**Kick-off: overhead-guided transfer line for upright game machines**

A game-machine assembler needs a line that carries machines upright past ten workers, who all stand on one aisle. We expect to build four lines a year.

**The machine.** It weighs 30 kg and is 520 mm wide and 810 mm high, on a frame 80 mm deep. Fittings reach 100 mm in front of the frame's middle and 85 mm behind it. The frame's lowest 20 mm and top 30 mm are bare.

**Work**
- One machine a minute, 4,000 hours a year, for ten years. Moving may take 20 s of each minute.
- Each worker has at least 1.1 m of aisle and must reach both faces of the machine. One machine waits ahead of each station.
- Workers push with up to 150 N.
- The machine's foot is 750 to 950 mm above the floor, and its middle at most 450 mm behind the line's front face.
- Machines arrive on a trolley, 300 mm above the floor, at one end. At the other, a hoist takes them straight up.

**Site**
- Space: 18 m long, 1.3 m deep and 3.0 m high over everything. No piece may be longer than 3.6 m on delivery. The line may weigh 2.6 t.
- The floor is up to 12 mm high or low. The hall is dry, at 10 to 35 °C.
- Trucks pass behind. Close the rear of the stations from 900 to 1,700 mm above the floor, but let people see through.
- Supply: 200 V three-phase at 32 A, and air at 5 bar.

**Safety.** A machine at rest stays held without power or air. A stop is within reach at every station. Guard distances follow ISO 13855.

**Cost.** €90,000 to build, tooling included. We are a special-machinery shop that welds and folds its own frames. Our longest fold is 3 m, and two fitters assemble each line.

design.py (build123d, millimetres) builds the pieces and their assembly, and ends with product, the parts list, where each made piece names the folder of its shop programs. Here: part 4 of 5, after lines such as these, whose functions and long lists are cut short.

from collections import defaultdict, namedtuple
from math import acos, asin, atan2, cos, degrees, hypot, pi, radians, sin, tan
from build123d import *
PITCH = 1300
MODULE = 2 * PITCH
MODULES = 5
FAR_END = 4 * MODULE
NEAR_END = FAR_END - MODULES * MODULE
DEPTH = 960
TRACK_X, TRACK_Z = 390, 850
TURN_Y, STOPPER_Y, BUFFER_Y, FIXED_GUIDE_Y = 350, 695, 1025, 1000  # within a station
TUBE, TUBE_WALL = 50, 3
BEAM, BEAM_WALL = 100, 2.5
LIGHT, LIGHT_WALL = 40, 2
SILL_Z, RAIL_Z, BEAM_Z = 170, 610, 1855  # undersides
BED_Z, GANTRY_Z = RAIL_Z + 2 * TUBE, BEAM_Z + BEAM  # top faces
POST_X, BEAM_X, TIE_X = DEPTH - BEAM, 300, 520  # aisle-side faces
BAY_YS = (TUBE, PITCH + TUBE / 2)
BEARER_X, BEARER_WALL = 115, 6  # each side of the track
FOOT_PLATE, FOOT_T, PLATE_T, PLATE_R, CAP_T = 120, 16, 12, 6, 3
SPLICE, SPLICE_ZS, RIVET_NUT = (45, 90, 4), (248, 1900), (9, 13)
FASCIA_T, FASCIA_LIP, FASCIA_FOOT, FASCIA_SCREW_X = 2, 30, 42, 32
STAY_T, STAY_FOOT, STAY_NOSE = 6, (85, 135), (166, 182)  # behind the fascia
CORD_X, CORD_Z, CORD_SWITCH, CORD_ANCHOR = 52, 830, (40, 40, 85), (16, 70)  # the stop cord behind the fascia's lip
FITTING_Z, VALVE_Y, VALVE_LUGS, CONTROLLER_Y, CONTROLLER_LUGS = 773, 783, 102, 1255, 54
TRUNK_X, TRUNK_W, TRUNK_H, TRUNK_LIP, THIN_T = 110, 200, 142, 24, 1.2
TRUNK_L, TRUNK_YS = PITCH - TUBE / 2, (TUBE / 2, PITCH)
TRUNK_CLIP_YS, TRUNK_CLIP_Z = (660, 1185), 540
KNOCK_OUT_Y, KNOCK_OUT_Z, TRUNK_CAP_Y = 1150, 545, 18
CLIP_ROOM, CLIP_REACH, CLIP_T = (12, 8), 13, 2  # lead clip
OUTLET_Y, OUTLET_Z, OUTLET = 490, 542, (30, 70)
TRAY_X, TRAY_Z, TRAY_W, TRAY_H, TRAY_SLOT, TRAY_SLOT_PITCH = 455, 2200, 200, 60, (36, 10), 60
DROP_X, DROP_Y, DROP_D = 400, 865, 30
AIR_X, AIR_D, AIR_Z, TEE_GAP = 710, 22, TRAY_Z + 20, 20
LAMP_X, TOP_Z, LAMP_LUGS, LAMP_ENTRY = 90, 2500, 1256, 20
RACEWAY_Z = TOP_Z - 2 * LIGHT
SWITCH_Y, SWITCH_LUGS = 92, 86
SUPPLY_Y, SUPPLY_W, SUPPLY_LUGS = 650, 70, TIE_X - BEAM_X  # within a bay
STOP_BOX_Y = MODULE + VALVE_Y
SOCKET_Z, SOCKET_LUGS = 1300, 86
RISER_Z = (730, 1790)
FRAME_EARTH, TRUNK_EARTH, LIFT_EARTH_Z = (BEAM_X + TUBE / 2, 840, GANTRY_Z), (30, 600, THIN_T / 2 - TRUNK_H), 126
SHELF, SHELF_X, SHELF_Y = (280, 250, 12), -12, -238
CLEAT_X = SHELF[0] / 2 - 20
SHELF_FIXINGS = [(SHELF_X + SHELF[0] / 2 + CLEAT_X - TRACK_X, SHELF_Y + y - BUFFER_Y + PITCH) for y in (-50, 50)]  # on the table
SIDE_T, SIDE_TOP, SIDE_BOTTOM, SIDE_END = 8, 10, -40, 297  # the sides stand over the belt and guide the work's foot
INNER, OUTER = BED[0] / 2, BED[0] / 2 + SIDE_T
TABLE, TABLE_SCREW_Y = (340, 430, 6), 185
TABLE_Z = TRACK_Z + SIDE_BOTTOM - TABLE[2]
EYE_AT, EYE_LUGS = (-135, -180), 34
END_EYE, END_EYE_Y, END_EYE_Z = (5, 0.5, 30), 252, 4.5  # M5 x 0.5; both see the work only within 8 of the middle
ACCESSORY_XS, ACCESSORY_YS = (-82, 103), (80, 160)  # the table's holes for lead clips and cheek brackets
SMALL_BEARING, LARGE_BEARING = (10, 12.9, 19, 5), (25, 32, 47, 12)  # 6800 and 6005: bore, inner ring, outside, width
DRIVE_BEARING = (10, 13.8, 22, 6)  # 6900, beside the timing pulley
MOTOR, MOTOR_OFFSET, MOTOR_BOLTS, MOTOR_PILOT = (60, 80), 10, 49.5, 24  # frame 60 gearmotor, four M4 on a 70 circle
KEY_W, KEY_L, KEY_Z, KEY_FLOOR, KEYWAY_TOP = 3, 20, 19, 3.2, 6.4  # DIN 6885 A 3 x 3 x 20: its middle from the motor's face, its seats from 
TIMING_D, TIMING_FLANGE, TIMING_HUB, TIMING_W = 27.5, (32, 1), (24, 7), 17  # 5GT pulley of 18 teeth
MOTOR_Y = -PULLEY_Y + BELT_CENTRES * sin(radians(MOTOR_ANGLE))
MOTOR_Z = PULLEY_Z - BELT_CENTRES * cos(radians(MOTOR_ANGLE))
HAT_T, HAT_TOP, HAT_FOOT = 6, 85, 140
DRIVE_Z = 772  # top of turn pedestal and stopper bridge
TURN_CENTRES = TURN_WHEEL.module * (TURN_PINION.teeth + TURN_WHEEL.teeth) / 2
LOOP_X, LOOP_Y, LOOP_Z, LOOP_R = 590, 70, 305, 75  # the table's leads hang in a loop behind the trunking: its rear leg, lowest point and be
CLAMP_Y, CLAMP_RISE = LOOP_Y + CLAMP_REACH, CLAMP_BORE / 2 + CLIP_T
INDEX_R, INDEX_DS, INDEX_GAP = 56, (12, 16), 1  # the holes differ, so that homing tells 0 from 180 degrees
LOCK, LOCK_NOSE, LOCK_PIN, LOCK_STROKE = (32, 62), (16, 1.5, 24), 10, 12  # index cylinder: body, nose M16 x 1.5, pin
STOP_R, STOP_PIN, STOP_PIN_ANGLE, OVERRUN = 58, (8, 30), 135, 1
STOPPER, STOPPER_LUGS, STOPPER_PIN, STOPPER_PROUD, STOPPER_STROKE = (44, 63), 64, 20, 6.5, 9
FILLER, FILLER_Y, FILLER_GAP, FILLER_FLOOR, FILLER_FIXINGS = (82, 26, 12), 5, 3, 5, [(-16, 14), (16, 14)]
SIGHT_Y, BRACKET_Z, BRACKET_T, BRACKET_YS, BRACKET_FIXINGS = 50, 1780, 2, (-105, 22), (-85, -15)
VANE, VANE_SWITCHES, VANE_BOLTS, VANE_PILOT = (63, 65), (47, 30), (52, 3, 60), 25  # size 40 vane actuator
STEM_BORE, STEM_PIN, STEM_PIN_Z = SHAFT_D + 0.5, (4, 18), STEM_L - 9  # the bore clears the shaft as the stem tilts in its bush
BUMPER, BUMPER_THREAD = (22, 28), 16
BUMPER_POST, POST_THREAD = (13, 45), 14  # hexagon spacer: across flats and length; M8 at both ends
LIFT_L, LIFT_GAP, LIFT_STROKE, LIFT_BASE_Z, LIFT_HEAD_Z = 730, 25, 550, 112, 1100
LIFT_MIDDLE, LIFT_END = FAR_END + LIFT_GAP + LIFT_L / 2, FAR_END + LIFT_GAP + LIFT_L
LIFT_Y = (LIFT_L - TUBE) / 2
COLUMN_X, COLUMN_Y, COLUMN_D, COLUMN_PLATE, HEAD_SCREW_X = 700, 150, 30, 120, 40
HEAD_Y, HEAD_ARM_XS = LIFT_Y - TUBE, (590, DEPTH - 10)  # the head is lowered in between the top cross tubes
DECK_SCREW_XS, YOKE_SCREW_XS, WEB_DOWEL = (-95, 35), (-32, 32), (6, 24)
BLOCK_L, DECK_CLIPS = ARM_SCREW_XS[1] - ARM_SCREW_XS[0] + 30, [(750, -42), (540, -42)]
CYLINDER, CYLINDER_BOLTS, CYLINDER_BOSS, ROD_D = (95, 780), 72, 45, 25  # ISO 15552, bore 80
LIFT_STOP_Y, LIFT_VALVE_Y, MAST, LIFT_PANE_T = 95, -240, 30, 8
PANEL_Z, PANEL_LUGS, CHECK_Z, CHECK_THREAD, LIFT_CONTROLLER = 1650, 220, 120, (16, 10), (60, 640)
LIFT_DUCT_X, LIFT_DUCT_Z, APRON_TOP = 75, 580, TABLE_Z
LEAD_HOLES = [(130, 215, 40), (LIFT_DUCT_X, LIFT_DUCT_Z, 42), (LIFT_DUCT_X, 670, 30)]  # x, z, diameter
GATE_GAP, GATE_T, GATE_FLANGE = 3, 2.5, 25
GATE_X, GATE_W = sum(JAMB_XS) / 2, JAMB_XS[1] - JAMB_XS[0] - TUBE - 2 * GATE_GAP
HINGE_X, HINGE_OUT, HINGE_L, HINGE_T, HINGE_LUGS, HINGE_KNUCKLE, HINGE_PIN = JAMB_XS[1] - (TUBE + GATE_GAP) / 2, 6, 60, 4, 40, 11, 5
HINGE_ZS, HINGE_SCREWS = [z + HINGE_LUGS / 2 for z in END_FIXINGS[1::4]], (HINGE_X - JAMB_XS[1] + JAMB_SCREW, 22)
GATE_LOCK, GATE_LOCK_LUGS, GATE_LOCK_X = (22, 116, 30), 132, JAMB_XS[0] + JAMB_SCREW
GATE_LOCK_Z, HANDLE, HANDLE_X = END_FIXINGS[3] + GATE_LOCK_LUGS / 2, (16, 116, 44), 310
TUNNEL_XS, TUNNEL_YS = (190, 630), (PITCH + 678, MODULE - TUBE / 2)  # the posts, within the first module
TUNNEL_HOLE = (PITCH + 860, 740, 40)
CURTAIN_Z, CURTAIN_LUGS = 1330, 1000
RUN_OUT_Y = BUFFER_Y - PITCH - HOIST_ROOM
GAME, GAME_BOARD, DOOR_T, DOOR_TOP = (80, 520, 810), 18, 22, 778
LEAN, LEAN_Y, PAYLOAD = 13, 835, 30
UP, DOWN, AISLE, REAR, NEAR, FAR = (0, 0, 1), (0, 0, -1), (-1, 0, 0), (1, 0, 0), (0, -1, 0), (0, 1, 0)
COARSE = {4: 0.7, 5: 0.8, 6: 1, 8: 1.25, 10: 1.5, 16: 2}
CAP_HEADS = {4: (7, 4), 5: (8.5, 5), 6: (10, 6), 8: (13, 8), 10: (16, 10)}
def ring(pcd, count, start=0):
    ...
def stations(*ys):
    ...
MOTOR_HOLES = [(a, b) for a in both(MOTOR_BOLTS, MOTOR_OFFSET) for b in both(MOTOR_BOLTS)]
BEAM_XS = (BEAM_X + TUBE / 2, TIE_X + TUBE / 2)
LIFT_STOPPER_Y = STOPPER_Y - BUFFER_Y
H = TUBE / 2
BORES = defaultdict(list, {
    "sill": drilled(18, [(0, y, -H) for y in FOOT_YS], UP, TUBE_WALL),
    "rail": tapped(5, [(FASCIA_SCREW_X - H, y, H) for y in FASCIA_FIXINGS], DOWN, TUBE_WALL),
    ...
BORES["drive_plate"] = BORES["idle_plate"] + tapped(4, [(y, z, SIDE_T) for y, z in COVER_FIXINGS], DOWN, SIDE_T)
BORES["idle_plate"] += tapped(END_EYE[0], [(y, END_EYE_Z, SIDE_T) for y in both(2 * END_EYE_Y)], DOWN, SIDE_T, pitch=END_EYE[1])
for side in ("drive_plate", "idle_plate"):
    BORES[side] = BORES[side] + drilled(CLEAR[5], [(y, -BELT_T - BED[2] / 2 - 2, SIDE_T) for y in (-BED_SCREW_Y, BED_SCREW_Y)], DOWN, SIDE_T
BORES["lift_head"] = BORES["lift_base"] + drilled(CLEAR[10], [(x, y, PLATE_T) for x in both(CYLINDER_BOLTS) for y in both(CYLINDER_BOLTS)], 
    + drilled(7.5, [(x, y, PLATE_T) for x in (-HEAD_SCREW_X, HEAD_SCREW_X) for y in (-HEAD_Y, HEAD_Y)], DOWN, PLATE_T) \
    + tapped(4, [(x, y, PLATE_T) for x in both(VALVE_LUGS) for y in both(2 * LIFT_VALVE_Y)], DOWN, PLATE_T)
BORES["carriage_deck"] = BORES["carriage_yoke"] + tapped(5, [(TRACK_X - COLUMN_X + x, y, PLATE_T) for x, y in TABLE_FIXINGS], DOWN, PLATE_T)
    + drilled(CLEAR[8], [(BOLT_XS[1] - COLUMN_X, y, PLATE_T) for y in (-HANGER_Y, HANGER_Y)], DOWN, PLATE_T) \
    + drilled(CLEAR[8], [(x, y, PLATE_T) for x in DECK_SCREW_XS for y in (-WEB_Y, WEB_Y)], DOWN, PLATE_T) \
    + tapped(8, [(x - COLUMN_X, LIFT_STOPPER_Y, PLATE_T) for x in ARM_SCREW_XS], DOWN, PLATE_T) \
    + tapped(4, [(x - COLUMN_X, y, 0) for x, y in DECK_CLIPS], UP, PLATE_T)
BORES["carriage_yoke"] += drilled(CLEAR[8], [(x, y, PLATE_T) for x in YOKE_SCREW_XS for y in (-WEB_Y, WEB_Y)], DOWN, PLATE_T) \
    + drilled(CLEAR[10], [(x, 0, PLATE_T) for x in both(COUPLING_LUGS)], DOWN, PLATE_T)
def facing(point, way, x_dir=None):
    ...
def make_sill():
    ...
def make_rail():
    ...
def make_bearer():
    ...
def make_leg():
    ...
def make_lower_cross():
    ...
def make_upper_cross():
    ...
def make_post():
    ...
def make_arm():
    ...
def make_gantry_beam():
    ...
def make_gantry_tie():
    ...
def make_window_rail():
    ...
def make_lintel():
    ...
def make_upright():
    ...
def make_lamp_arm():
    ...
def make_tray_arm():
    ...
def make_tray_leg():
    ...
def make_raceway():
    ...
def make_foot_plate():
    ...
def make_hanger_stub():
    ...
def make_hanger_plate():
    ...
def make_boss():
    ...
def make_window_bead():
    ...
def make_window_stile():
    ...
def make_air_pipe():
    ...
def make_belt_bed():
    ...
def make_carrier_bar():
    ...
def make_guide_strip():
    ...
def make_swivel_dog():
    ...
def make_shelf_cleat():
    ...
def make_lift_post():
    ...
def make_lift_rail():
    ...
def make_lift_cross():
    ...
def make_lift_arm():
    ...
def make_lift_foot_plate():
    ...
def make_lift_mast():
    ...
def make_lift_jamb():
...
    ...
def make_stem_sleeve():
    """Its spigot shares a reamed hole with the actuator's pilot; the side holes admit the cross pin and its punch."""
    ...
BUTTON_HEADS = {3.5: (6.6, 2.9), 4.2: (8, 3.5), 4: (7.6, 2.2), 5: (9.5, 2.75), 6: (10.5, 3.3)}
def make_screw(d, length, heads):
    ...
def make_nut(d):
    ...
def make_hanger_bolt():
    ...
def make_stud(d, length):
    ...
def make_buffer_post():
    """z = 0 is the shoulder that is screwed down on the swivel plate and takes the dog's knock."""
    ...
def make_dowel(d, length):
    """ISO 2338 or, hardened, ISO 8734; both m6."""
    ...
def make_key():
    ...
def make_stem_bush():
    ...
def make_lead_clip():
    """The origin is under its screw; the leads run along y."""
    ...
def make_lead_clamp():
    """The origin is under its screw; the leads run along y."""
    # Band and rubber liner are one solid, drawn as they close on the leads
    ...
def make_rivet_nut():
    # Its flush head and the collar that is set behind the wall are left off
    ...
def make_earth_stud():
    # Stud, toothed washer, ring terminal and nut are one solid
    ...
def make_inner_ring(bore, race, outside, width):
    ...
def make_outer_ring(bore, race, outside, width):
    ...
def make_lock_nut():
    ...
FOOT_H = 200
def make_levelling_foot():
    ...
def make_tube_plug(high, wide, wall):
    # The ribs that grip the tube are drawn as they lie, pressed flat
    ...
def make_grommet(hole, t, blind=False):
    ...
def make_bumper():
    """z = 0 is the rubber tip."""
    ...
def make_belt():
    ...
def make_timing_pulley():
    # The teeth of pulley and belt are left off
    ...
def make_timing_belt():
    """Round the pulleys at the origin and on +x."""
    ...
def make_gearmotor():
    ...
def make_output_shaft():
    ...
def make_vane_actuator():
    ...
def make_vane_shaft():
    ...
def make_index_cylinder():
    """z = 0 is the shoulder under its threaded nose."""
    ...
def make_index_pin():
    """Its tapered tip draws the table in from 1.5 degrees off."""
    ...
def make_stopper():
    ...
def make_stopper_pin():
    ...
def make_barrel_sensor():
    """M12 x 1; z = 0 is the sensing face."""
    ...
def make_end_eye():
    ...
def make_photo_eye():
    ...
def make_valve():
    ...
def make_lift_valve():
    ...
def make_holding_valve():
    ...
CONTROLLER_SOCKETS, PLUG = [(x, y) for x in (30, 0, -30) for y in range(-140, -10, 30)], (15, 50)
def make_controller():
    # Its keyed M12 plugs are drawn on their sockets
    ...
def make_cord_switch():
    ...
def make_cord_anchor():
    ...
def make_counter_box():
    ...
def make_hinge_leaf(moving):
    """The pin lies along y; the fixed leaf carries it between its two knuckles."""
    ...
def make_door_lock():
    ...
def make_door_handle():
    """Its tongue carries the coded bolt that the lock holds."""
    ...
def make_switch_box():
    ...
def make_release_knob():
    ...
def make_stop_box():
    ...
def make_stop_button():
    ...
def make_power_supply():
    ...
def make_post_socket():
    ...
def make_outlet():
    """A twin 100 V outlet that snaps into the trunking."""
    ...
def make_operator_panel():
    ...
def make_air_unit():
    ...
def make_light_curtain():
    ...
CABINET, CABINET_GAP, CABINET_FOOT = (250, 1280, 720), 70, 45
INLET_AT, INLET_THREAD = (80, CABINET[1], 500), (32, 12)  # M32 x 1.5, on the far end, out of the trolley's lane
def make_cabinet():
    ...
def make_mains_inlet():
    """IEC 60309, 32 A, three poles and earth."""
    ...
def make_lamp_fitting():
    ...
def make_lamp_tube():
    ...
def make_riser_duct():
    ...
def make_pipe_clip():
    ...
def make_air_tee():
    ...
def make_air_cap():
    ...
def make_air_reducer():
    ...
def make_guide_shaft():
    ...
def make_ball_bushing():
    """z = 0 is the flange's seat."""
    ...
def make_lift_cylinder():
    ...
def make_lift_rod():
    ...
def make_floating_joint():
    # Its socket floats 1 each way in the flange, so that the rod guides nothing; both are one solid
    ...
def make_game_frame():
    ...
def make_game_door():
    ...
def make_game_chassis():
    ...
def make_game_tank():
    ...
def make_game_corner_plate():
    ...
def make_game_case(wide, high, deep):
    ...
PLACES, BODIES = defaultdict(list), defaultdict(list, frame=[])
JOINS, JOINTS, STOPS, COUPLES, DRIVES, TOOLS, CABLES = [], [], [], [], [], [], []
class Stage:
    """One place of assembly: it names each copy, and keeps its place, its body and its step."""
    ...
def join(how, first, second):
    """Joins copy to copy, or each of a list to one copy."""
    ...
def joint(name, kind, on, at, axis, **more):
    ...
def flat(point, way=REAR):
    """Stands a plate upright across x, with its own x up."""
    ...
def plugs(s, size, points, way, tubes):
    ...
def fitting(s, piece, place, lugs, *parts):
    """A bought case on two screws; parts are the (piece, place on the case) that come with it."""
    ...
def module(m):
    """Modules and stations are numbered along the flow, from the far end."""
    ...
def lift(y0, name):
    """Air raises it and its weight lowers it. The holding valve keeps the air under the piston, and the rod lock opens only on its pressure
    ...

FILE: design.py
def lift_door(s, name):
    """The trolley's way in. Its lock lets go only while the carriage is down and its rod is locked."""
    face = lambda x, z: facing((x, LIFT_END, z), FAR, AISLE)
    fitting(s, "Door lock", face(GATE_LOCK_X, GATE_LOCK_Z), GATE_LOCK_LUGS)
    d = Stage(s.origin, name)
    d.one("Lift door", face(GATE_X, 0))
    handle = d.one("Door handle", face(HANDLE_X, GATE_LOCK_Z), FAR)
    for z in HINGE_ZS:
        d.step([d.copy("Hinge frame leaf", face(HINGE_X, z), "frame"), d.copy("Hinge door leaf", face(HINGE_X, z))], FAR)
    d.screw("Button screw M4x12", [(x, LIFT_END + HINGE_T, z) for x, z in GATE_SCREWS], FAR)
    d.screw("Button screw M4x10", [(x, LIFT_END + 2, z) for x, z in HANDLE_SCREWS], FAR)
    d.screw("Nut M4", [(x, LIFT_END - GATE_T, z) for x, z in GATE_SCREWS + HANDLE_SCREWS], NEAR, travel=40)
    s.mount(d, f"hung {name}", FAR)
    s.screw("Button screw M4x10", [(HINGE_X - HINGE_SCREWS[0], LIFT_END + HINGE_T, z) for _, z in GATE_SCREWS], FAR)
    along, out = HINGE_X - HANDLE_X - HANDLE[0] / 2, HANDLE[2] - HINGE_OUT
    swing = 180 - degrees(atan2(out, along) + asin((LIFT_PANE_T - HINGE_OUT) / hypot(along, out)))
    joint(name, "hinge", "frame", (HINGE_X, LIFT_END + HINGE_OUT, HINGE_ZS[0]), DOWN, range=[0, swing], holds_by="hand")
    STOPS.extend({"joint": name, "at": angle, "between": [handle, stop]} for angle, stop in ((0, "Door lock-1"), (swing, "Wide end pane-2")))


def game(s, place, way, travel, body=None):
    parts = [("Game frame", 0, 0), ("Game door", 0, 0), ("Game chassis", 0, 0), ("Game tank", 0, 0), ("Game corner plate", 0, 0),
             ("Game main board", 70, 410), ("Game payout unit", -185, 400), ("Game payout board", -90, 200), ("Game power board", 170, 200)]
    names = [s.copy(piece, place * Pos(0, y, z), body) for piece, y, z in parts]
    return s.step([*names, s.copy("Game corner plate", place * Rot(0, 0, 180), body)], way, travel)


def splice(s, y):
    piece, gap = ("Long splice plate", LIFT_GAP) if y == FAR_END else ("Splice plate", 0)
    for x, way, zs in ((0, AISLE, SPLICE_ZS[:1]), (DEPTH, REAR, SPLICE_ZS if y <= FAR_END else ())):
        if zs:
            s.put(piece, [flat((x, y + gap / 2, z), way) for z in zs], way)
            s.screw("Button screw M6x16", [(x + SPLICE[2] * way[0], v, z) for v in (y - H, y + gap + H) for z in zs], way)


# ---- Wiring and piping
BLACK, GREY, WHITE, RED, EARTH, AIR = "black rubber", "grey plastic", "white plastic", "#c0281e plastic", "#7fae2a plastic", "#dfe6e6 plastic"
PLUG_END = 30 + PLUG[1]
ON_LID, UNDER_BED, OVER_GANTRY = RAIL_Z + 6, RAIL_Z + 32, GANTRY_Z + 25
MOTOR_END = (TRACK_X - INNER + MOTOR[1], MOTOR_Y, TRACK_Z + MOTOR_Z - MOTOR_OFFSET)
EYE_END = (TRACK_X + EYE_AT[0] - 12, EYE_AT[1], TRACK_Z + SIDE_BOTTOM + 10)
END_EYE_END = (TRACK_X + INNER + C + END_EYE[2], TRACK_Z + END_EYE_Z)


def shifted(y, points, *body):
    return [(p[0], y + p[1], p[2], *body) for p in points]


def from_socket(k, lane=None):
    """A lead from the zone controller's k-th plug to its own lane behind the fascia."""
    drop, along = CONTROLLER_SOCKETS[k]
    return [(x, CONTROLLER_Y + along, FITTING_Z - drop) for x in (FASCIA_T + PLUG_END, lane or 110 + 9 * (k % 5))]


def on_lid(k, y):
    """The same, down to the trunking's lid before the turntable's sweep, and along it to y."""
    plug, (x, v, z) = from_socket(k)
    low = ON_LID + 10 + 8 * (k // 5)
    return [plug, (x, v, z), (x, 810, z), (x, 600, low), (x, y, low)]


def to_motor(y):
    """Under the table from y to a belt's motor, about the middle of its conveyor."""
    return [(466, y, MOTOR_END[2]), (466, *MOTOR_END[1:]), MOTOR_END]


def to_eye(y):
    return [(200, y, 780), (200, *EYE_END[1:]), EYE_END]


def wire_turntable(s, table):
    x, in_slot, on_table = TRACK_X, TABLE_Z + TABLE[2] / 2, TABLE_Z + TABLE[2] + 3
    front, rear = (x + u - CLIP_REACH for u in ACCESSORY_XS)

    def spindle(k, clamped, u, v, side, *onward):
        """Through the clamp, round the hanging loop that takes the twist, and up the axis. clamped: the lead's place in the clamp, along y and z."""
        aside, up = clamped
        y, z, back, low = TURN_Y + LOOP_Y + aside, BED_Z - TUBE - CLAMP_RISE + up, LOOP_X + up, LOOP_Z - up
        lead = on_lid(k, y)
        loop = [(*corner, "frame", LOOP_R) for corner in ((back, y, z), (back, y, low), (x + u, TURN_Y + v, low))]
        return [*lead, (x, y, lead[-1][2]), (x + BEARER_X - TUBE, y, z), *loop,
                *shifted(TURN_Y, [(x + u, v, in_slot), (x + 73 * side, v, in_slot), (x + 100 * side, v, 824), *onward], table)]

    s.cable(5, GREY, *spindle(2, (0, -2), 0, 0, 1, (rear + 3, -100, on_table), (rear + 3, -228, on_table), (rear, *MOTOR_END[1:]), MOTOR_END))
    s.cable(3, BLACK, *spindle(7, (0, 3), -4.5, 0, -1, (front, -45, on_table), (front, -105, on_table), (225, -140, 820), (225, *EYE_END[1:]), EYE_END))
    for end in (-1, 1):
        s.cable(3, BLACK, *spindle(8, (2.6 * end, 1.4), 0, 4.5 * end, 1, (rear - 3, 70 * end, on_table), (rear - 3, 200 * end, on_table), (rear, END_EYE_Y * end, END_EYE_END[1]),
                                   (END_EYE_END[0], END_EYE_Y * end, END_EYE_END[1])))
    for k, d, finish, y, z in ((1, 5, GREY, TURN_Y + TURN_CENTRES + MOTOR_OFFSET, DRIVE_Z - HAT_T - MOTOR[1]), (11, 3, BLACK, TURN_Y - INDEX_R, 721)):
        s.cable(d, finish, *on_lid(k, y), (x, y, on_lid(k, y)[-1][2]), (x, y, z))
    to_lock = lambda side, z: [(x - INDEX_R, TURN_Y + 40 * side, UNDER_BED), (x - INDEX_R, TURN_Y + 40 * side, z), (x - INDEX_R, TURN_Y + side * LOCK[0] / 2, z)]
    s.cable(3, BLACK, *on_lid(12, TURN_Y - 40), *to_lock(-1, 735))
    s.cable(4, AIR, (36, VALVE_Y + 8, FITTING_Z), (70, VALVE_Y + 8, FITTING_Z), (95, 600, UNDER_BED), (95, TURN_Y + 40, UNDER_BED + 8), *to_lock(1, 750))


def wire_station(s, table):
    x, y, z = TRACK_X, TUNNEL_HOLE[0] - PITCH, TUNNEL_HOLE[1]
    wire_turntable(s, table)
    s.cable(5, GREY, *from_socket(0), (110, y + 8, z), (300, y + 8, z), *shifted(BUFFER_Y, to_motor(y - BUFFER_Y)))
    s.cable(3, BLACK, *from_socket(6), (119, y, z + 10), (200, y, z + 10), *shifted(BUFFER_Y, to_eye(y - BUFFER_Y)))
    s.cable(3, BLACK, *from_socket(10), (110, 960, 803), (16, VALVE_Y + 90, FITTING_Z), (16, VALVE_Y + 42, FITTING_Z))
    s.cable(6, AIR, (36, VALVE_Y + 24, FITTING_Z), (70, VALVE_Y + 24, FITTING_Z), (80, y - 5, z - 10), (240, y - 5, z - 10), (270, STOPPER_Y, 770), (320, STOPPER_Y, 810),
            (x - STOPPER[0] / 2, STOPPER_Y, 810))
    for v, z in ((-24, 1845), (-8, 1875)):
        s.cable(4, AIR, (x + 90, TURN_Y + v, 1857), (x + 90, TURN_Y + v, z + 45), (x + 55, TURN_Y + v / 2, z + 45), (x + 55, TURN_Y, z), (x + VANE[0] / 2, TURN_Y, z))


def wire_run_out(s):
    out = lambda k, z: [*on_lid(k, 220), (160, 90, z), (243, -30, z), (243, RUN_OUT_Y - 110, z), (235, RUN_OUT_Y - 150, z + 65)]
    s.cable(5, GREY, *out(5, 675), *shifted(RUN_OUT_Y, to_motor(-160)))
    s.cable(3, BLACK, *out(13, 685), *shifted(RUN_OUT_Y, [(485, -140, 790), (485, -END_EYE_Y, 790), (485, -END_EYE_Y, END_EYE_END[1]), (END_EYE_END[0], -END_EYE_Y, END_EYE_END[1])]))


def wire_module(s, m):
    riser = lambda x, v, z: [(x - 60, PITCH + 9 * v, OVER_GANTRY), (x, PITCH + 8 * v, 1880), (x, PITCH + v, RISER_Z[1] + 15), (x, PITCH + v, RISER_Z[0] - 20),
                             (760, PITCH + 8 * v, z)]
    for y, bay, k, v in zip(stations(0), BAY_YS, (2 * m, 2 * m - 1), (-6, 6)):
        wire_station(Stage(s.at(y=y)), f"turntable {k}")
        box, sight = bay + SUPPLY_Y, y + FIXED_GUIDE_Y + SIGHT_Y
        for socket, d, x, lane, z in ((14, 8, POST_X - 30, 156, UNDER_BED), (9, 5, POST_X - 21, 146, UNDER_BED + 10)):
            onward = [(lane, PITCH + 8 * v, z), (lane, PITCH + 160, ON_LID), (lane, y + 1235, ON_LID)] if y else [(lane, 1235, z)]
            s.cable(d, GREY, (sum(BEAM_XS) / 2 + 100, box + 2 * d, OVER_GANTRY), (600, box + 2 * d, OVER_GANTRY), *riser(x, v, z), *onward, *shifted(y, from_socket(socket, lane)[::-1]))
        s.cable(4, GREY, (270, y + SWITCH_Y, GANTRY_Z - 1), (285, y + 125, OVER_GANTRY), (335, y + 200, GANTRY_Z + 5), (340, box - 120, GANTRY_Z + 5), (355, box - SUPPLY_W / 2, OVER_GANTRY))
        for x, start, z in ((TRACK_X + 90, 42, 1838), (TRACK_X, VANE_SWITCHES[0] / 2, 1905)):
            s.cable(3, BLACK, (x, y + TURN_Y + start, z), (x, y + TURN_Y + 90, z), (x, box - 90, OVER_GANTRY), (x, box - SUPPLY_W / 2, OVER_GANTRY))
        s.cable(3, BLACK, (TRACK_X, sight, BRACKET_Z + 32), (TRACK_X, sight, 1880), (470, box + 100, OVER_GANTRY), (480, box + SUPPLY_W / 2, OVER_GANTRY))
    x, y, z = FRAME_EARTH
    s.cable(4, EARTH, (x + 30, BAY_YS[0] + SUPPLY_Y + SUPPLY_W / 2, z + 12), (x + 15, y - 35, z + 12), (x, y - 6, z + 4))
    # Air tubes that meet at a valve's inlet share a push-in branch fitting there
    port = lambda y: [(TRACK_X + 90, y + TURN_Y + 8, 1857), (TRACK_X + 90, y + TURN_Y + 8, OVER_GANTRY), (600, y + TURN_Y + 8, OVER_GANTRY)]
    inlet = lambda y: [(36, y + VALVE_Y - 8, FITTING_Z), (62, y + VALVE_Y - 8, FITTING_Z)]
    s.cable(6, AIR, (AIR_X, MODULE, AIR_Z - 34), (AIR_X, MODULE, 2145), (905, MODULE - 45, 2145), (905, MODULE - 45, OVER_GANTRY),
            (AIR_X, PITCH + TURN_Y + 100, OVER_GANTRY), *port(PITCH)[::-1])
    s.cable(6, AIR, *port(PITCH), (AIR_X + 20, PITCH + TURN_Y - 90, OVER_GANTRY), (AIR_X + 20, TURN_Y + 100, OVER_GANTRY), *port(0)[::-1])
    s.cable(6, AIR, *port(PITCH), *riser(POST_X - 12, -7, UNDER_BED - 10), (200, 1200, UNDER_BED - 10), (70, 1100, 680), (62, VALVE_Y + 60, 700), *inlet(0)[::-1])
    s.cable(6, AIR, *inlet(0), (60, VALVE_Y + 120, 705), (60, PITCH + VALVE_Y - 130, 705), *inlet(PITCH)[::-1])


def from_cabinet(hole, u, w):
    """Through one of the lift's lead holes, u and w off its middle."""
    x, z, _ = LEAD_HOLES[hole]
    return [(x + u, y, z + w) for y in (LIFT_L / 2 + CABINET_GAP, LIFT_Y)]


def up_lift(u, w):
    x = LIFT_DUCT_X + u
    return [*from_cabinet(2, u, w), (x, LIFT_Y, RISER_Z[1] + 30), (x, HEAD_Y, 1890), (x, HEAD_Y, OVER_GANTRY)]


def under_deck(v, x, name):
    """A loop that hangs behind the carriage and rolls through its stroke, and the run in the deck's clips to x."""
    y = DECK_CLIPS[0][1] + CLIP_REACH + v
    return [(850, y, 600), (850, y, 400), (790, y, 400), (790, y, 788, name), (x, y, 788, name)]


def wire_lift(s, name):
    def plug(k, x=850):
        drop, along = CONTROLLER_SOCKETS[k]
        return [(u, LIFT_CONTROLLER[0] - along, LIFT_CONTROLLER[1] - drop) for u in (DEPTH - PLUG_END, x)]

    head_top = LIFT_HEAD_Z + PLATE_T
    for k, d, finish, v, x in ((14, 8, GREY, 8, 825), (4, 6, BLACK, -8, 845)):
        s.cable(d, finish, *from_cabinet(0, v, 0), (LEAD_HOLES[0][0] + v, 300 + v, 205), (240, 300 + v, 182), (x, 300 + v, 182), (x, 200, 400), *plug(k, x)[::-1])
    s.cable(5, GREY, *plug(5), *under_deck(-3.5, 466, name), *shifted(0, to_motor(-160), name))
    s.cable(3, BLACK, *plug(10), *under_deck(0.5, 250, name), *shifted(0, to_eye(-140), name))
    for k, end in ((11, (COLUMN_X + 44, LIFT_VALVE_Y, head_top + 15)), (12, (COLUMN_X + 42, -LIFT_VALVE_Y, head_top + 15)),
                   (7, (COLUMN_X + CYLINDER[0] / 2, 20, 1300)), (8, (COLUMN_X + 15, -75, head_top + CHECK_Z))):
        s.cable(4, BLACK, *plug(k, 800 + 5 * k), (800 + 5 * k, *end[1:]), end)
    s.cable(6, GREY, *up_lift(-9, -5), (66, -280, OVER_GANTRY), (-45, -LIFT_Y, OVER_GANTRY), (-45, -LIFT_Y, PANEL_Z + 100))
    s.cable(4, BLACK, *up_lift(10, -5), (DEPTH - H, HEAD_Y, OVER_GANTRY), (DEPTH + 42, -HEAD_Y, OVER_GANTRY), (DEPTH + 42, -HEAD_Y, PANEL_Z + 50))
    lock = GATE_LOCK_X - GATE_LOCK[0] / 2
    s.cable(5, BLACK, (215, LIFT_L / 2 + CABINET_GAP, 690), (215, 382, 690), (215, 382, GATE_LOCK_Z), (lock, 382, GATE_LOCK_Z))
    s.cable(4, EARTH, (H, LIFT_L / 2 + CABINET_GAP, LIFT_EARTH_Z), (H, LIFT_L / 2 + 16, LIFT_EARTH_Z))


def pipe_lift(s, name):
    top, check = LIFT_HEAD_Z + PLATE_T, LIFT_HEAD_Z + PLATE_T + CHECK_Z
    lift_port = lambda u, z: [(COLUMN_X + u, LIFT_VALVE_Y, top + 50), (COLUMN_X + u, LIFT_VALVE_Y, z)]
    twin_port = lambda u, z: [(COLUMN_X + u, -LIFT_VALVE_Y, top + 34), (COLUMN_X + u, -LIFT_VALVE_Y, z)]
    outlet = lambda x: [(x, -LIFT_Y - 75, PANEL_Z + 25), (x, -LIFT_Y - 130, PANEL_Z + 25), (x, -LIFT_Y - 130, 2010)]
    three_bar, five_bar = outlet(DEPTH + 32), outlet(DEPTH + 54)
    s.cable(8, AIR, *three_bar, (800, LIFT_VALVE_Y, 2010), *lift_port(-24, 1400)[::-1])
    s.cable(8, AIR, *lift_port(0, check), (COLUMN_X, -CYLINDER[0] / 2 - 62, check))
    s.cable(4, AIR, *lift_port(24, check + 50), (COLUMN_X, -80, check + 50), (COLUMN_X, -80, check + 15))
    s.cable(6, AIR, *five_bar, (800, -LIFT_VALVE_Y, 2010), *twin_port(-8, 1400)[::-1])
    s.cable(6, AIR, *twin_port(8, 1180), (COLUMN_X + 8, CYLINDER[0] / 2, 1180))
    s.cable(4, AIR, *twin_port(24, 1180), (870, -LIFT_VALVE_Y, 1180), *under_deck(4, 474, name), (474, -290, 786, name), (450, LIFT_STOPPER_Y, 810, name),
            (TRACK_X + STOPPER[0] / 2, LIFT_STOPPER_Y, 810, name))
    s.cable(12, AIR, *five_bar, (850, -180, 2150), (AIR_X, -180, AIR_Z), (AIR_X, FAR_END + 55 - LIFT_MIDDLE, AIR_Z))


def wire_line(s):
    """Drive feed, lighting, outlets and fieldbus are each looped from the cabinet from station to station."""
    x, tray_z, way_z, clipped = TRUNK_X + 24, TRAY_Z + 15, RACEWAY_Z + 22, (TRUNK_X + THIN_T + CLIP_ROOM[1] / 2, TRUNK_CLIP_Z - CLIP_REACH)
    duct = lambda u, w, y: [*shifted(LIFT_MIDDLE, from_cabinet(1, u, w)[:1]), (LIFT_DUCT_X + u, y, LIFT_DUCT_Z + w)]
    over = lambda u, w: [*shifted(LIFT_MIDDLE, up_lift(u, w)), (LIFT_DUCT_X + u, FAR_END + 50 + u, OVER_GANTRY)]
    feed = [*over(3, 5), (DROP_X, FAR_END + 53, OVER_GANTRY), (DROP_X, FAR_END + 53, tray_z)]
    light = [*over(-7, 5), (330, FAR_END + 43, OVER_GANTRY), (330, FAR_END + 43, way_z), (LAMP_X, FAR_END + 43, way_z)]
    middle = TRUNK_X + TRUNK_W / 2
    outlets = [*duct(10, -8, FAR_END - 11), (middle, FAR_END - 11, KNOCK_OUT_Z), (middle, FAR_END - 70, KNOCK_OUT_Z), (clipped[0], FAR_END - 400, clipped[1])]
    bus = [*duct(3, 3, FAR_END - 85), (LIFT_DUCT_X + 3, FAR_END - 85, 680), (128, FAR_END - 65, 690)]
    for k in STATIONS:
        y = FAR_END - k * PITCH
        box, outlet = y + BAY_YS[k % 2] % PITCH + SUPPLY_Y, y + TRUNK_YS[k % 2] % PITCH + OUTLET_Y
        drop, lamp = y + DROP_Y, y + PITCH / 2
        to_supply = lambda v: [(DROP_X, drop + 30 * v, tray_z), (DROP_X, drop + v, TRAY_Z + 55), (DROP_X, drop + v, TRAY_Z - 30), (DROP_X, drop + 6 * v, 2100),
                               (DROP_X + 2 * v, drop, 2000), (DROP_X + 2 * v, box + SUPPLY_W / 2, OVER_GANTRY)]
        to_lamp = lambda v: [(LAMP_X, lamp + v, way_z), (LAMP_X, lamp + v, RACEWAY_Z - 4)]
        to_outlet = lambda v: [(clipped[0], outlet + 15 * v, clipped[1]), (x + 70, outlet + 9 * v, OUTLET_Z), (x + 60, outlet + v, OUTLET_Z), (x, outlet + v, OUTLET_Z)]
        s.cable(6, GREY, *light, *to_lamp(4))
        s.cable(8, GREY, *outlets, *to_outlet(10))
        s.cable(6, BLACK, *bus, *shifted(y, from_socket(4, 128)[::-1]))
        light, outlets = to_lamp(-4)[::-1], to_outlet(-10)[::-1]
        bus = shifted(y, [*on_lid(3, 180), (128, 90, FITTING_Z - CONTROLLER_SOCKETS[4][0])])
        if k % 2 == 0:
            s.cable(10, BLACK, *feed, *to_supply(5))
            s.cable(8, BLACK, (450, box + SUPPLY_W / 2, GANTRY_Z + 8), (450, y + BAY_YS[1] + SUPPLY_Y - SUPPLY_W / 2, GANTRY_Z + 8))
            feed = to_supply(-5)[::-1]
        if y == PITCH:
            post, way_out = (POST_X + BEAM / 2 - 15, MODULE - TUBE - 12), (y + KNOCK_OUT_Y, KNOCK_OUT_Z)
            s.cable(8, GREY, (x, outlet, OUTLET_Z), (x + 110, outlet, OUTLET_Z), (x + 110, *way_out), (380, *way_out), (480, way_out[0], UNDER_BED), (760, way_out[0], UNDER_BED),
                    (*post, 820), (*post, SOCKET_Z - 35))
        if y + VALVE_Y == STOP_BOX_Y:
            s.cable(5, WHITE, *duct(-12, 10, STOP_BOX_Y + 80), (-8, STOP_BOX_Y + 80, LIFT_DUCT_Z + 10), (-8, STOP_BOX_Y + 80, 740), (-33, STOP_BOX_Y + 70, FITTING_Z),
                    (-33, STOP_BOX_Y + 37, FITTING_Z))
    switch, mouth = NEAR_END + 80, FAR_END - MODULE + TUNNEL_YS[0]
    s.cable(5, WHITE, *duct(-12, 3, switch), (LIFT_DUCT_X - 12, switch, CORD_Z - CORD_SWITCH[0] / 2))
    for u, bar in ((-5, TUNNEL_XS[0] + 38), (1, TUNNEL_XS[1] - 38)):
        v = mouth + 50 + u
        s.cable(4, BLACK, *duct(u, 14, v), (LIFT_DUCT_X + u, v, 652), (bar, v, 652), (bar, mouth, 780), (bar, mouth, CURTAIN_Z - CURTAIN_LUGS / 2 + 10))
    s.cable(3, RED, (CORD_X, FAR_END - H - STAY_T / 2 - CORD_ANCHOR[1], CORD_Z), (CORD_X, NEAR_END + H + STAY_T / 2 + CORD_SWITCH[2] + 20, CORD_Z))


STATIONS = range(1, 2 * MODULES + 1)
FIRST_TURN_Y = FAR_END - PITCH + TURN_Y
GREEN_BELTS = ("turntable 4", "turntable 5", "turntable 6")


def build_line():
    s = Stage((0, 0, 0))
    s.mount(lift(LIFT_MIDDLE, "lift"), "lift unit")
    s.one("Cabinet", (0, LIFT_END, 0), FAR)
    s.one("Mains inlet", Pos(0, LIFT_END, 0) * facing(INLET_AT, FAR), FAR)
    splice(s, LIFT_END)
    for m in range(1, MODULES + 1):
        s.mount(module(m), f"module {m}", NEAR)
        splice(s, FAR_END - (m - 1) * MODULE)
        join("press", f"Air tee-{m + 1}" if m < MODULES else s.one("Air cap", (AIR_X, NEAR_END, AIR_Z), NEAR), f"Air pipe-{m}")
    join("press", s.one("Air reducer", (AIR_X, FAR_END, AIR_Z), FAR), "Air tee-1")  # push-in like the tees and the cap
    for size, piece, count in ((50, "Sill", 2), (50, "Rail", 2), (100, "Gantry beam", 1), (40, "Raceway", 1)):
        plugs(s, size, [p.position for p in PLACES[piece][-count:]], NEAR, [f"{piece}-{count * (MODULES - 1) + k + 1}" for k in range(count)])
    wire_line(s)

    shelf = Stage((SHELF_X + SHELF[0] / 2, SHELF_Y, TRACK_Z))
    join("glue", shelf.one("Shelf"), shelf.one("Shelf cleat", (CLEAT_X, 20 - SHELF[1] / 2, SIDE_BOTTOM / 2), DOWN))
    s.mount(shelf, "tool shelf")
    s.screw("Tapping screw 4.2x25", [(TRACK_X + x, BUFFER_Y - PITCH + y, TABLE_Z) for x, y in SHELF_FIXINGS], DOWN)
    lean_x = -DOOR_T * cos(radians(LEAN)) - DOOR_TOP * sin(radians(LEAN))
    game(s, Pos(lean_x, LEAN_Y, 0) * Rot(0, LEAN, 0) * Pos(-GAME[0] / 2, 0, 0), AISLE, 100)

    runs = [("turntable 1", FIRST_TURN_Y, NEAR_END + RUN_OUT_Y, {f"stopper {k}": STOPPER_STROKE for k in STATIONS}),
            ("lift", LIFT_MIDDLE, FIRST_TURN_Y, {"lift stopper": STOPPER_STROKE, "stopper 1": STOPPER_STROKE, "stopper 2": STOPPER_STROKE, "work 1": PITCH})]
    for k, (carrier, y, to, after) in enumerate(runs, 1):
        game(s, Pos(TRACK_X, y, TRACK_Z), FAR, LIFT_END + GAME[1] - y, f"work {k}")
        s.steps[-1]["aside"] = {BODIES[name][0]: [0, 0, -STOPPER_STROKE] for name in ("lift stopper", "stopper 1")}
        joint(f"work {k}", "slide", carrier, (TRACK_X, y, TRACK_Z), NEAR, range=[0, y - to], lifts_off=True, after=after)
    STOPS.append({"joint": "work 1", "at": runs[0][1] - runs[0][2], "between": ["Game frame-2", f"Rubber stop-{len(PLACES['Rubber stop'])}"]})
    lift_door(s, "lift door")
    return s.steps


def copies(name, part):
    return [Compound.cast(part.wrapped.Moved(place.wrapped)) for place in PLACES[name]]


if __name__ == "__main__":
    ORDER = build_line()
    assembly = Compound(children=[
        *copies("Lift post", make_lift_post()),  # Lift post
        *copies("Lift cross", make_lift_cross()),  # Lift cross
        *copies("Lift rail", make_lift_rail()),  # Lift rail
        *copies("Lift foot plate", make_lift_foot_plate()),  # Lift foot plate
        *copies("Lift arm", make_lift_arm()),  # Lift arm
        *copies("Lift jamb", make_lift_jamb()),  # Lift jamb
        *copies("Lift duct", make_lift_duct()),  # Lift duct

        *copies("Lift base", make_lift_base()),  # Lift base
        *copies("Tube plug 50", make_tube_plug(TUBE, TUBE, TUBE_WALL)),  # Tube plug 50
        *copies("Tube plug 100", make_tube_plug(BEAM, TUBE, BEAM_WALL)),  # Tube plug 100
        *copies("Air reducer", make_air_reducer()),  # Air reducer
        *copies("Air cap", make_air_cap()),  # Air cap
        *copies("Levelling foot", make_levelling_foot()),  # Levelling foot
        *copies("Stud M8x80", make_stud(8, 80)),  # Stud M8x80
        *copies("Stud M8x40", make_stud(8, 40)),  # Stud M8x40
        *copies("Buffer post", make_buffer_post()),  # Buffer post
        *copies("Rubber stop", make_bumper()),  # Rubber stop
        *copies("Guide shaft", make_guide_shaft()),  # Guide shaft
        *copies("Carriage deck", make_carriage_deck()),  # Carriage deck
        *copies("Carriage web", make_carriage_web()),  # Carriage web
        *copies("Carriage yoke", make_carriage_yoke()),  # Carriage yoke
        *copies("Ball bushing", make_ball_bushing()),  # Ball bushing
        *copies("Stopper arm", make_stopper_arm()),  # Stopper arm
        *copies("Stopper block", make_stopper_block()),  # Stopper block
        *copies("Lift head", make_lift_head()),  # Lift head
        *copies("Lift cylinder", make_lift_cylinder()),  # Lift cylinder
        *copies("Lift rod", make_lift_rod()),  # Lift rod
        *copies("Floating joint", make_floating_joint()),  # Floating joint
        *copies("Holding valve", make_holding_valve()),  # Holding valve
        *copies("Lift valve", make_lift_valve()),  # Lift valve
        *copies("Valve", make_valve()),  # Valve
        *copies("Tail roller", make_tail_roller()),  # Tail roller
        *copies("Tail axle", make_tail_axle()),  # Tail axle
        *copies("Bearing 6800 inner", make_inner_ring(*SMALL_BEARING)),  # Bearing 6800 inner
        *copies("Bearing 6800 outer", make_outer_ring(*SMALL_BEARING)),  # Bearing 6800 outer
        *copies("Bearing 6900 inner", make_inner_ring(*DRIVE_BEARING)),  # Bearing 6900 inner
        *copies("Bearing 6900 outer", make_outer_ring(*DRIVE_BEARING)),  # Bearing 6900 outer
        *copies("Drive plate", make_drive_plate()),  # Drive plate
        *copies("Belt bed", make_belt_bed()),  # Belt bed
        *copies("Head pulley", make_head_pulley()),  # Head pulley
        *copies("Idle plate", make_idle_plate()),  # Idle plate
        *copies("Belt", make_belt()),  # Belt
        *copies("Gearmotor", make_gearmotor()),  # Gearmotor
        *copies("Gearmotor shaft", make_output_shaft()),  # Gearmotor shaft
        *copies("Key", make_key()),  # Key
        *copies("Timing pulley", make_timing_pulley()),  # Timing pulley
        *copies("Timing belt", make_timing_belt()),  # Timing belt
        *copies("Gear cover", make_gear_cover()),  # Gear cover
        *copies("Table", make_table()),  # Table
        *copies("Photo eye", make_photo_eye()),  # Photo eye
        *copies("End eye", make_end_eye()),  # End eye
        *copies("Lead clip", make_lead_clip()),  # Lead clip
        *copies("Lead clamp", make_lead_clamp()),  # Lead clamp
        *copies("Lead cover", make_lead_cover()),  # Lead cover
        *copies("Lift mast", make_lift_mast()),  # Lift mast
        *copies("Guide channel", make_guide_channel()),  # Guide channel
        *copies("Guide strip", make_guide_strip()),  # Guide strip
        *copies("Carrier bar", make_carrier_bar()),  # Carrier bar
        *copies("Lift panel", make_lift_panel()),  # Lift panel
        *copies("Lift pane", make_lift_pane()),  # Lift pane
        *copies("Narrow end pane", make_narrow_end_pane()),  # Narrow end pane
        *copies("Wide end pane", make_wide_end_pane()),  # Wide end pane
        *copies("Lift apron", make_lift_apron()),  # Lift apron
        *copies("Lift door", make_lift_door()),  # Lift door
        *copies("Hinge frame leaf", make_hinge_leaf(False)),  # Hinge frame leaf
        *copies("Hinge door leaf", make_hinge_leaf(True)),  # Hinge door leaf
        *copies("Door lock", make_door_lock()),  # Door lock
        *copies("Door handle", make_door_handle()),  # Door handle
        *copies("Tunnel sill", make_tunnel_sill()),  # Tunnel sill
        *copies("Tunnel post", make_tunnel_post()),  # Tunnel post
        *copies("Tunnel pane", make_tunnel_pane()),  # Tunnel pane
        *copies("Light curtain", make_light_curtain()),  # Light curtain
        *copies("Operator panel", make_operator_panel()),  # Operator panel
        *copies("Panel stop button", make_stop_button()),  # Panel stop button
        *copies("Air unit", make_air_unit()),  # Air unit
        *copies("Cabinet", make_cabinet()),  # Cabinet
        *copies("Mains inlet", make_mains_inlet()),  # Mains inlet
        *copies("Splice plate", make_splice_plate()),  # Splice plate
        *copies("Long splice plate", make_long_splice_plate()),  # Long splice plate
        *copies("Air tee", make_air_tee()),  # Air tee
        *copies("Sill", make_sill()),  # Sill
        *copies("Lower cross", make_lower_cross()),  # Lower cross
        *copies("Foot plate", make_foot_plate()),  # Foot plate
        *copies("Leg", make_leg()),  # Leg
        *copies("Post", make_post()),  # Post
        *copies("Rail", make_rail()),  # Rail
        *copies("Upper cross", make_upper_cross()),  # Upper cross
        *copies("Bearer", make_bearer()),  # Bearer
        *copies("Fascia stay", make_fascia_stay()),  # Fascia stay
        *copies("End stop", make_end_stop()),  # End stop
        *copies("Outfeed bearer", make_outfeed_bearer()),  # Outfeed bearer
        *copies("Cheek bracket", make_cheek_bracket()),  # Cheek bracket
        *copies("Post cap", make_post_cap()),  # Post cap
        *copies("Window rail", make_window_rail()),  # Window rail
        *copies("Lintel", make_lintel()),  # Lintel
        *copies("Arm", make_arm()),  # Arm
        *copies("Gantry tie", make_gantry_tie()),  # Gantry tie
        *copies("Gantry beam", make_gantry_beam()),  # Gantry beam
        *copies("Boss", make_boss()),  # Boss
        *copies("Hanger stub", make_hanger_stub()),  # Hanger stub
        *copies("Hanger plate", make_hanger_plate()),  # Hanger plate
        *copies("Upright", make_upright()),  # Upright
        *copies("Tray leg", make_tray_leg()),  # Tray leg
        *copies("Tray arm", make_tray_arm()),  # Tray arm
        *copies("Lamp arm", make_lamp_arm()),  # Lamp arm
        *copies("Raceway", make_raceway()),  # Raceway
        *copies("Tube plug 40", make_tube_plug(LIGHT, LIGHT, LIGHT_WALL)),  # Tube plug 40
        *copies("Buffer pedestal", make_buffer_pedestal()),  # Buffer pedestal
        *copies("Stopper bridge", make_stopper_bridge()),  # Stopper bridge
        *copies("Stopper", make_stopper()),  # Stopper
        *copies("Stopper pin", make_stopper_pin()),  # Stopper pin
        *copies("Gap filler", make_gap_filler()),  # Gap filler
        *copies("Turn pedestal", make_turn_pedestal()),  # Turn pedestal
        *copies("Bearing housing", make_bearing_housing()),  # Bearing housing
        *copies("Spindle", make_spindle()),  # Spindle
        *copies("Bearing spacer", make_bearing_spacer()),  # Bearing spacer
        *copies("Bearing 6005 inner", make_inner_ring(*LARGE_BEARING)),  # Bearing 6005 inner
        *copies("Bearing 6005 outer", make_outer_ring(*LARGE_BEARING)),  # Bearing 6005 outer
        *copies("Lock nut KM5", make_lock_nut()),  # Lock nut KM5
        *copies("Proximity switch", make_barrel_sensor()),  # Proximity switch
        *copies("Index cylinder", make_index_cylinder()),  # Index cylinder
        *copies("Index pin", make_index_pin()),  # Index pin
        *copies("Turn wheel", make_turn_wheel()),  # Turn wheel
        *copies("Turn pinion", make_turn_pinion()),  # Turn pinion
        *copies("Nip guard", make_nip_guard()),  # Nip guard
        *copies("Stem sleeve", make_stem_sleeve()),  # Stem sleeve
        *copies("Stem bush", make_stem_bush()),  # Stem bush
        *copies("Swivel plate", make_swivel_plate()),  # Swivel plate
        *copies("Vane actuator", make_vane_actuator()),  # Vane actuator
        *copies("Vane shaft", make_vane_shaft()),  # Vane shaft
        *copies("Swivel stem", make_swivel_stem()),  # Swivel stem
        *copies("Swivel dog", make_swivel_dog()),  # Swivel dog
        *copies("Sensor bracket", make_sensor_bracket()),  # Sensor bracket
        *copies("Barrel sensor", make_barrel_sensor()),  # Barrel sensor
        *copies("Hanger bolt M8x100", make_hanger_bolt()),  # Hanger bolt M8x100
        *copies("Fascia", make_fascia()),  # Fascia
        *copies("Zone controller", make_controller()),  # Zone controller
        *copies("Window bead", make_window_bead()),  # Window bead
        *copies("Window stile", make_window_stile()),  # Window stile
        *copies("Window pane", make_window_pane()),  # Window pane
        *copies("Trunking", make_trunking()),  # Trunking
        *copies("Trunking lid", make_trunking_lid()),  # Trunking lid
        *copies("Trunking cap", make_trunking_cap()),  # Trunking cap
        *copies("Outlet", make_outlet()),  # Outlet
        *copies("Riser duct", make_riser_duct()),  # Riser duct
        *copies("Cable tray", make_cable_tray()),  # Cable tray
        *copies("Grommet", make_grommet(DROP_D, THIN_T)),  # Grommet
        *copies("Blind grommet", make_grommet(DROP_D, THIN_T, blind=True)),  # Blind grommet
        *copies("Lamp grommet", make_grommet(LAMP_ENTRY, LIGHT_WALL)),  # Lamp grommet
        *copies("Earth stud", make_earth_stud()),  # Earth stud
        *copies("Pipe clip", make_pipe_clip()),  # Pipe clip
        *copies("Air pipe", make_air_pipe()),  # Air pipe
        *copies("Lamp fitting", make_lamp_fitting()),  # Lamp fitting
        *copies("Lamp tube", make_lamp_tube()),  # Lamp tube
        *copies("Switch box", make_switch_box()),  # Switch box
        *copies("Release knob", make_release_knob()),  # Release knob
        *copies("Power supply", make_power_supply()),  # Power supply
        *copies("Green belt", make_belt()),  # Green belt
        *copies("Stop box", make_stop_box()),  # Stop box
        *copies("Stop button", make_stop_button()),  # Stop button
        *copies("Cord switch", make_cord_switch()),  # Cord switch
        *copies("Cord anchor", make_cord_anchor()),  # Cord anchor
        *copies("Counter box", make_counter_box()),  # Counter box
        *copies("Sign", make_sign()),  # Sign
        *copies("Post socket", make_post_socket()),  # Post socket
        *copies("Shelf", make_shelf()),  # Shelf
        *copies("Shelf cleat", make_shelf_cleat()),  # Shelf cleat
        *copies("Game frame", make_game_frame()),  # Game frame
        *copies("Game door", make_game_door()),  # Game door
        *copies("Game chassis", make_game_chassis()),  # Game chassis
        *copies("Game tank", make_game_tank()),  # Game tank
        *copies("Game corner plate", make_game_corner_plate()),  # Game corner plate
        *copies("Game payout unit", make_game_case(90, 70, 55)),  # Game payout unit
        *copies("Game main board", make_game_case(300, 130, 60)),  # Game main board
        *copies("Game payout board", make_game_case(260, 200, 45)),  # Game payout board
        *copies("Game power board", make_game_case(120, 200, 50)),  # Game power board
        *copies("Button screw M4x10", make_screw(4, 10, BUTTON_HEADS)),  # Button screw M4x10
        *copies("Button screw M4x12", make_screw(4, 12, BUTTON_HEADS)),  # Button screw M4x12
        *copies("Button screw M4x16", make_screw(4, 16, BUTTON_HEADS)),  # Button screw M4x16
        *copies("Button screw M4x8", make_screw(4, 8, BUTTON_HEADS)),  # Button screw M4x8
        *copies("Button screw M5x10", make_screw(5, 10, BUTTON_HEADS)),  # Button screw M5x10
        *copies("Button screw M5x16", make_screw(5, 16, BUTTON_HEADS)),  # Button screw M5x16
        *copies("Button screw M6x16", make_screw(6, 16, BUTTON_HEADS)),  # Button screw M6x16
        *copies("Cap screw M10x25", make_screw(10, 25, CAP_HEADS)),  # Cap screw M10x25
        *copies("Cap screw M4x10", make_screw(4, 10, CAP_HEADS)),  # Cap screw M4x10
        *copies("Cap screw M4x20", make_screw(4, 20, CAP_HEADS)),  # Cap screw M4x20
        *copies("Cap screw M4x35", make_screw(4, 35, CAP_HEADS)),  # Cap screw M4x35
        *copies("Cap screw M5x12", make_screw(5, 12, CAP_HEADS)),  # Cap screw M5x12
        *copies("Cap screw M5x16", make_screw(5, 16, CAP_HEADS)),  # Cap screw M5x16
        *copies("Cap screw M5x20", make_screw(5, 20, CAP_HEADS)),  # Cap screw M5x20
        *copies("Cap screw M5x25", make_screw(5, 25, CAP_HEADS)),  # Cap screw M5x25
        *copies("Cap screw M6x12", make_screw(6, 12, CAP_HEADS)),  # Cap screw M6x12
        *copies("Cap screw M6x16", make_screw(6, 16, CAP_HEADS)),  # Cap screw M6x16
        *copies("Cap screw M6x20", make_screw(6, 20, CAP_HEADS)),  # Cap screw M6x20
        *copies("Cap screw M8x10", make_screw(8, 10, CAP_HEADS)),  # Cap screw M8x10
        *copies("Cap screw M8x16", make_screw(8, 16, CAP_HEADS)),  # Cap screw M8x16
        *copies("Cap screw M8x25", make_screw(8, 25, CAP_HEADS)),  # Cap screw M8x25
        *copies("Cap screw M8x45", make_screw(8, 45, CAP_HEADS)),  # Cap screw M8x45
        *copies("Dowel 4x18", make_dowel(*STEM_PIN)),  # Dowel 4x18
        *copies("Dowel 6x24", make_dowel(*WEB_DOWEL)),  # Dowel 6x24
        *copies("Dowel 8x30", make_dowel(*STOP_PIN)),  # Dowel 8x30
        *copies("Nut M4", make_nut(4)),  # Nut M4
        *copies("Nut M8", make_nut(8)),  # Nut M8
        *copies("Rivet nut M6", make_rivet_nut()),  # Rivet nut M6
        *copies("Set screw M4x6", make_stud(4, 6)),  # Set screw M4x6
        *copies("Tapping screw 3.5x9.5", make_screw(3.5, 9.5, BUTTON_HEADS)),  # Tapping screw 3.5x9.5
        *copies("Tapping screw 4.2x25", make_screw(4.2, 25, BUTTON_HEADS)),  # Tapping screw 4.2x25
        *copies("Thin nut M5x0.5", make_nut(5)),  # Thin nut M5x0.5
        *copies("Thin nut M12x1", make_nut(12)),  # Thin nut M12x1
        *copies("Thin nut M16", make_nut(16)),  # Thin nut M16
        *copies("Thin nut M20x1.5", make_nut(20)),  # Thin nut M20x1.5
    ])

    CREAM, SILVER, TINT = "#d9e2d2 paint", "aluminium", "#7a4a44 clear"
    STEEL, SHEET, ALU, ALU_SHEET = "mild steel S235", "steel DC01", "aluminium 6061-T6", "aluminium 5052-H32"

    def made(material, finish, *names):
        folders = {n: n.lower().replace(" ", "_") for n in names}
        return {n: {"folder": f, "material": material, "finish": finish,
                    "threads": [t for b in BORES[f] if b.pitch for t in threads(b.d, [b.at], b.way, b.depth, pitch=b.pitch)]} for n, f in folders.items()}

    def unit(what, finish, grams, material, threads=(), **more):
        return {"bought": what, "finish": finish, "grams": grams, "material": material, "threads": list(threads), **more}

    def threads(d, points, way, length, male=False, pitch=None):
        return [{"male": male, "d": d, "pitch": pitch or COARSE[d], "from": p, "to": tuple(Vector(p) + Vector(way) * length)} for p in points]

    MOTOR_NAME, VANE_NAME = "brushless gear motor 24 V 60 W, 1:30, frame 60, keyed shaft", "air vane rotary actuator, size 40, 180 degrees, with two end switches and a cross-drilled shaft"
    STOPPER_NAME, CYLINDER_NAME = "air stopper cylinder, bore 35, stroke 9, spring raised", "air cylinder ISO 15552 80 x 560 with rod lock, reed switches and a silencer in the cap port"
    LAMP_NAME, SWITCH_NAME, STOP_NAME = "fluorescent lamp fitting 200 V 36 W with its tube", "control box with selector switch 24 V", "emergency stop box 24 V, two channels"
    INDEX_NAME, HINGE_NAME = "air index pin cylinder, bore 25, stroke 12, spring extended, with reed switch", "guard door hinge 60, zinc with a steel pin"
    PANEL_NAME, GAME_NAME = "touch panel 24 V with emergency stop", "pachinko machine 520 x 810"
    PIECES = {
        **made(STEEL, CREAM, "Sill", "Rail", "Bearer", "Leg", "Lower cross", "Upper cross", "Post", "Post cap", "Arm", "Gantry beam", "Gantry tie", "Window rail", "Lintel",
               "Upright", "Lamp arm", "Tray arm", "Tray leg", "Raceway", "Foot plate", "Hanger stub", "Hanger plate", "Boss", "Turn pedestal",
               "Buffer pedestal", "Stopper bridge", "Lift post", "Lift rail", "Lift cross", "Lift arm", "Lift foot plate", "Lift base", "Lift head",
               "Carriage deck", "Carriage yoke", "Fascia stay", "End stop", "Lift jamb", "Lift duct", "Stopper arm", "Stopper block", "Tunnel post", "Tunnel sill", "Outfeed bearer"),
        **made(STEEL, "#76857c paint", "Splice plate", "Long splice plate"),
        **made(SHEET, CREAM, "Fascia", "Trunking", "Trunking lid", "Trunking cap", "Sensor bracket", "Lift panel", "Lift apron"),
        **made("stainless steel 304", "stainless steel", "Lead cover"),
        **made("acrylic", TINT, "Window pane", "Lift pane", "Narrow end pane", "Wide end pane", "Tunnel pane"),
        **made("aluminium 6063-T6", SILVER, "Window bead", "Window stile"),
        **made("aluminium 6063-T6", CREAM, "Air pipe"),
        **made(ALU, SILVER, "Belt bed", "Table", "Tail roller", "Bearing housing", "Carrier bar", "Swivel plate", "Swivel dog", "Lift mast", "Stem sleeve", "Carriage web"),
        **made(ALU, CREAM, "Drive plate", "Idle plate"),
        **made(ALU_SHEET, SILVER, "Guide channel", "Cheek bracket"),
        **made(ALU_SHEET, CREAM, "Lift door"),
        **made(ALU_SHEET, "white paint", "Sign"),
        **made("steel C45", "blackened steel", "Head pulley", "Tail axle", "Turn pinion", "Turn wheel", "Spindle", "Bearing spacer", "Swivel stem"),
        **made("HDPE", "#0a6b45 plastic", "Guide strip"),
        **made("PA12", "#262826 plastic", "Gear cover", "Nip guard", "Gap filler"),
        **made("plywood", "#5d4f50 paint", "Shelf"),
        **made("beech", "beech", "Shelf cleat"),
        **{name: {"bought": f"{standard} {name.split()[-1]}", "finish": "blackened steel" if kind in ("Button screw", "Tapping screw") else "zinc steel"}
           for name in PLACES for kind, standard in (
            ("Cap screw", "ISO4762"), ("Button screw", "ISO7380"), ("Set screw", "ISO4026"), ("Tapping screw", "TAPPING"), ("Hanger bolt", "ISO4017"),
            ("Stud", "ROD"), ("Nut", "ISO4032"), ("Thin nut", "ISO4035"), ("Dowel", "ISO2338")) if name.startswith(kind)},
        **{f"Bearing {size} {part}": {"bought": f"BEARING {size}"} for size in (6800, 6900, 6005) for part in ("inner", "outer")},
        "Lock nut KM5": unit("self-locking bearing nut, size KM5, M25 x 1.5", "steel", 25, "steel", threads(25, [(0, 0, 0)], DOWN, 7, pitch=1.5)),
        "Levelling foot": unit("levelling foot M16 x 200, pad 60", "zinc steel", 480, "steel", threads(16, [(0, 0, 28)], UP, FOOT_H - 28, True)),
        "Tube plug 40": unit("ribbed tube plug 40 x 40", "#d9e2d2 plastic", 10, "LDPE"),
        "Tube plug 50": unit("ribbed tube plug 50 x 50", "#d9e2d2 plastic", 16, "LDPE"),
        "Tube plug 100": unit("ribbed tube plug 100 x 50", "#d9e2d2 plastic", 30, "LDPE"),
        "Rivet nut M6": unit("knurled rivet nut M6, flush head", "zinc steel", 4, "steel", threads(6, [(0, 0, 0)], DOWN, RIVET_NUT[1])),
        "Earth stud": unit("flanged earth weld stud M6 with toothed washer, ring terminal and nut", "steel", 7, STEEL),
        "Lamp grommet": unit("rubber grommet 20", "black rubber", 2, "rubber"),
        "Grommet": unit("rubber grommet 30", "black rubber", 4, "rubber"),
        "Blind grommet": unit("blind rubber grommet 30", "black rubber", 6, "rubber"),
        "Lead clip": unit("screw-down cable clip 12 x 8", "black plastic", 1, "PA6"),
        "Lead clamp": unit("rubber-lined P-clip DIN 3016, band 9, for a cable bundle of 8 to 9", "zinc steel", 4, "steel"),
        "Rubber stop": unit("rubber buffer 22 x 28 with M8 insert", "black rubber", 20, "rubber", threads(8, [(0, 0, BUMPER[1])], DOWN, BUMPER_THREAD + 1)),
        "Buffer post": unit("hexagon spacer 13 x 45 with M8 male ends", "zinc steel", 61, "steel",
                            threads(8, [(0, 0, 0)], DOWN, POST_THREAD, True) + threads(8, [(0, 0, BUMPER_POST[1])], UP, POST_THREAD, True)),
        "Dowel 8x30": unit("hardened dowel pin ISO 8734 8 x 30", "steel", 12, "hardened steel"),
        "Belt": unit("endless PU conveyor belt 78 x 2 with a low-friction fabric back", "#1268c0 plastic", 230, "TPU"),
        "Green belt": unit("endless PU conveyor belt 78 x 2 with a low-friction fabric back, green", "#14946c plastic", 230, "TPU"),
        "Timing belt": unit("timing belt 180-5GT-15", "black rubber", 12, "rubber"),
        "Timing pulley": unit("timing pulley 5GT, 18 teeth, bore 10 with keyway", "blackened steel", 95, "steel",
                              threads(4, [(TIMING_HUB[0] / 2, 0, TIMING_HUB[1] / 2)], AISLE, TIMING_HUB[0] / 2 - KEYWAY_TOP)),
        "Key": unit("parallel key DIN 6885 A 3 x 3 x 20", "steel", 1.4, "steel"),
        "Stem bush": unit("PTFE-lined plain bush 20 x 23 x 30", "bronze", 23, "steel"),
        "Index cylinder": unit(INDEX_NAME, SILVER, 170, "aluminium", threads(LOCK_NOSE[0], [(0, 0, 0)], UP, LOCK_NOSE[2], True, LOCK_NOSE[1])),
        "Index pin": unit(INDEX_NAME, "chrome", 40, "hardened steel"),
        "Gearmotor": unit(MOTOR_NAME, "dark grey paint", 1070, "aluminium", threads(4, [(a, b, 0) for a, b in MOTOR_HOLES], DOWN, 12)),
        "Gearmotor shaft": unit(MOTOR_NAME, "steel", 30, "steel"),
        "Vane actuator": unit(VANE_NAME, SILVER, 420, "aluminium", threads(5, [(x, y, 0) for x, y in ring(*VANE_BOLTS)], DOWN, 12)),
        "Vane shaft": unit(VANE_NAME, "steel", 30, "steel"),
        "Stopper": unit(STOPPER_NAME, "dark grey paint", 350, "aluminium", threads(4, [(x, y, STOPPER[1]) for x, y in FILLER_FIXINGS], DOWN, 8)),
        "Stopper pin": unit(STOPPER_NAME, "blackened steel", 140, "steel"),
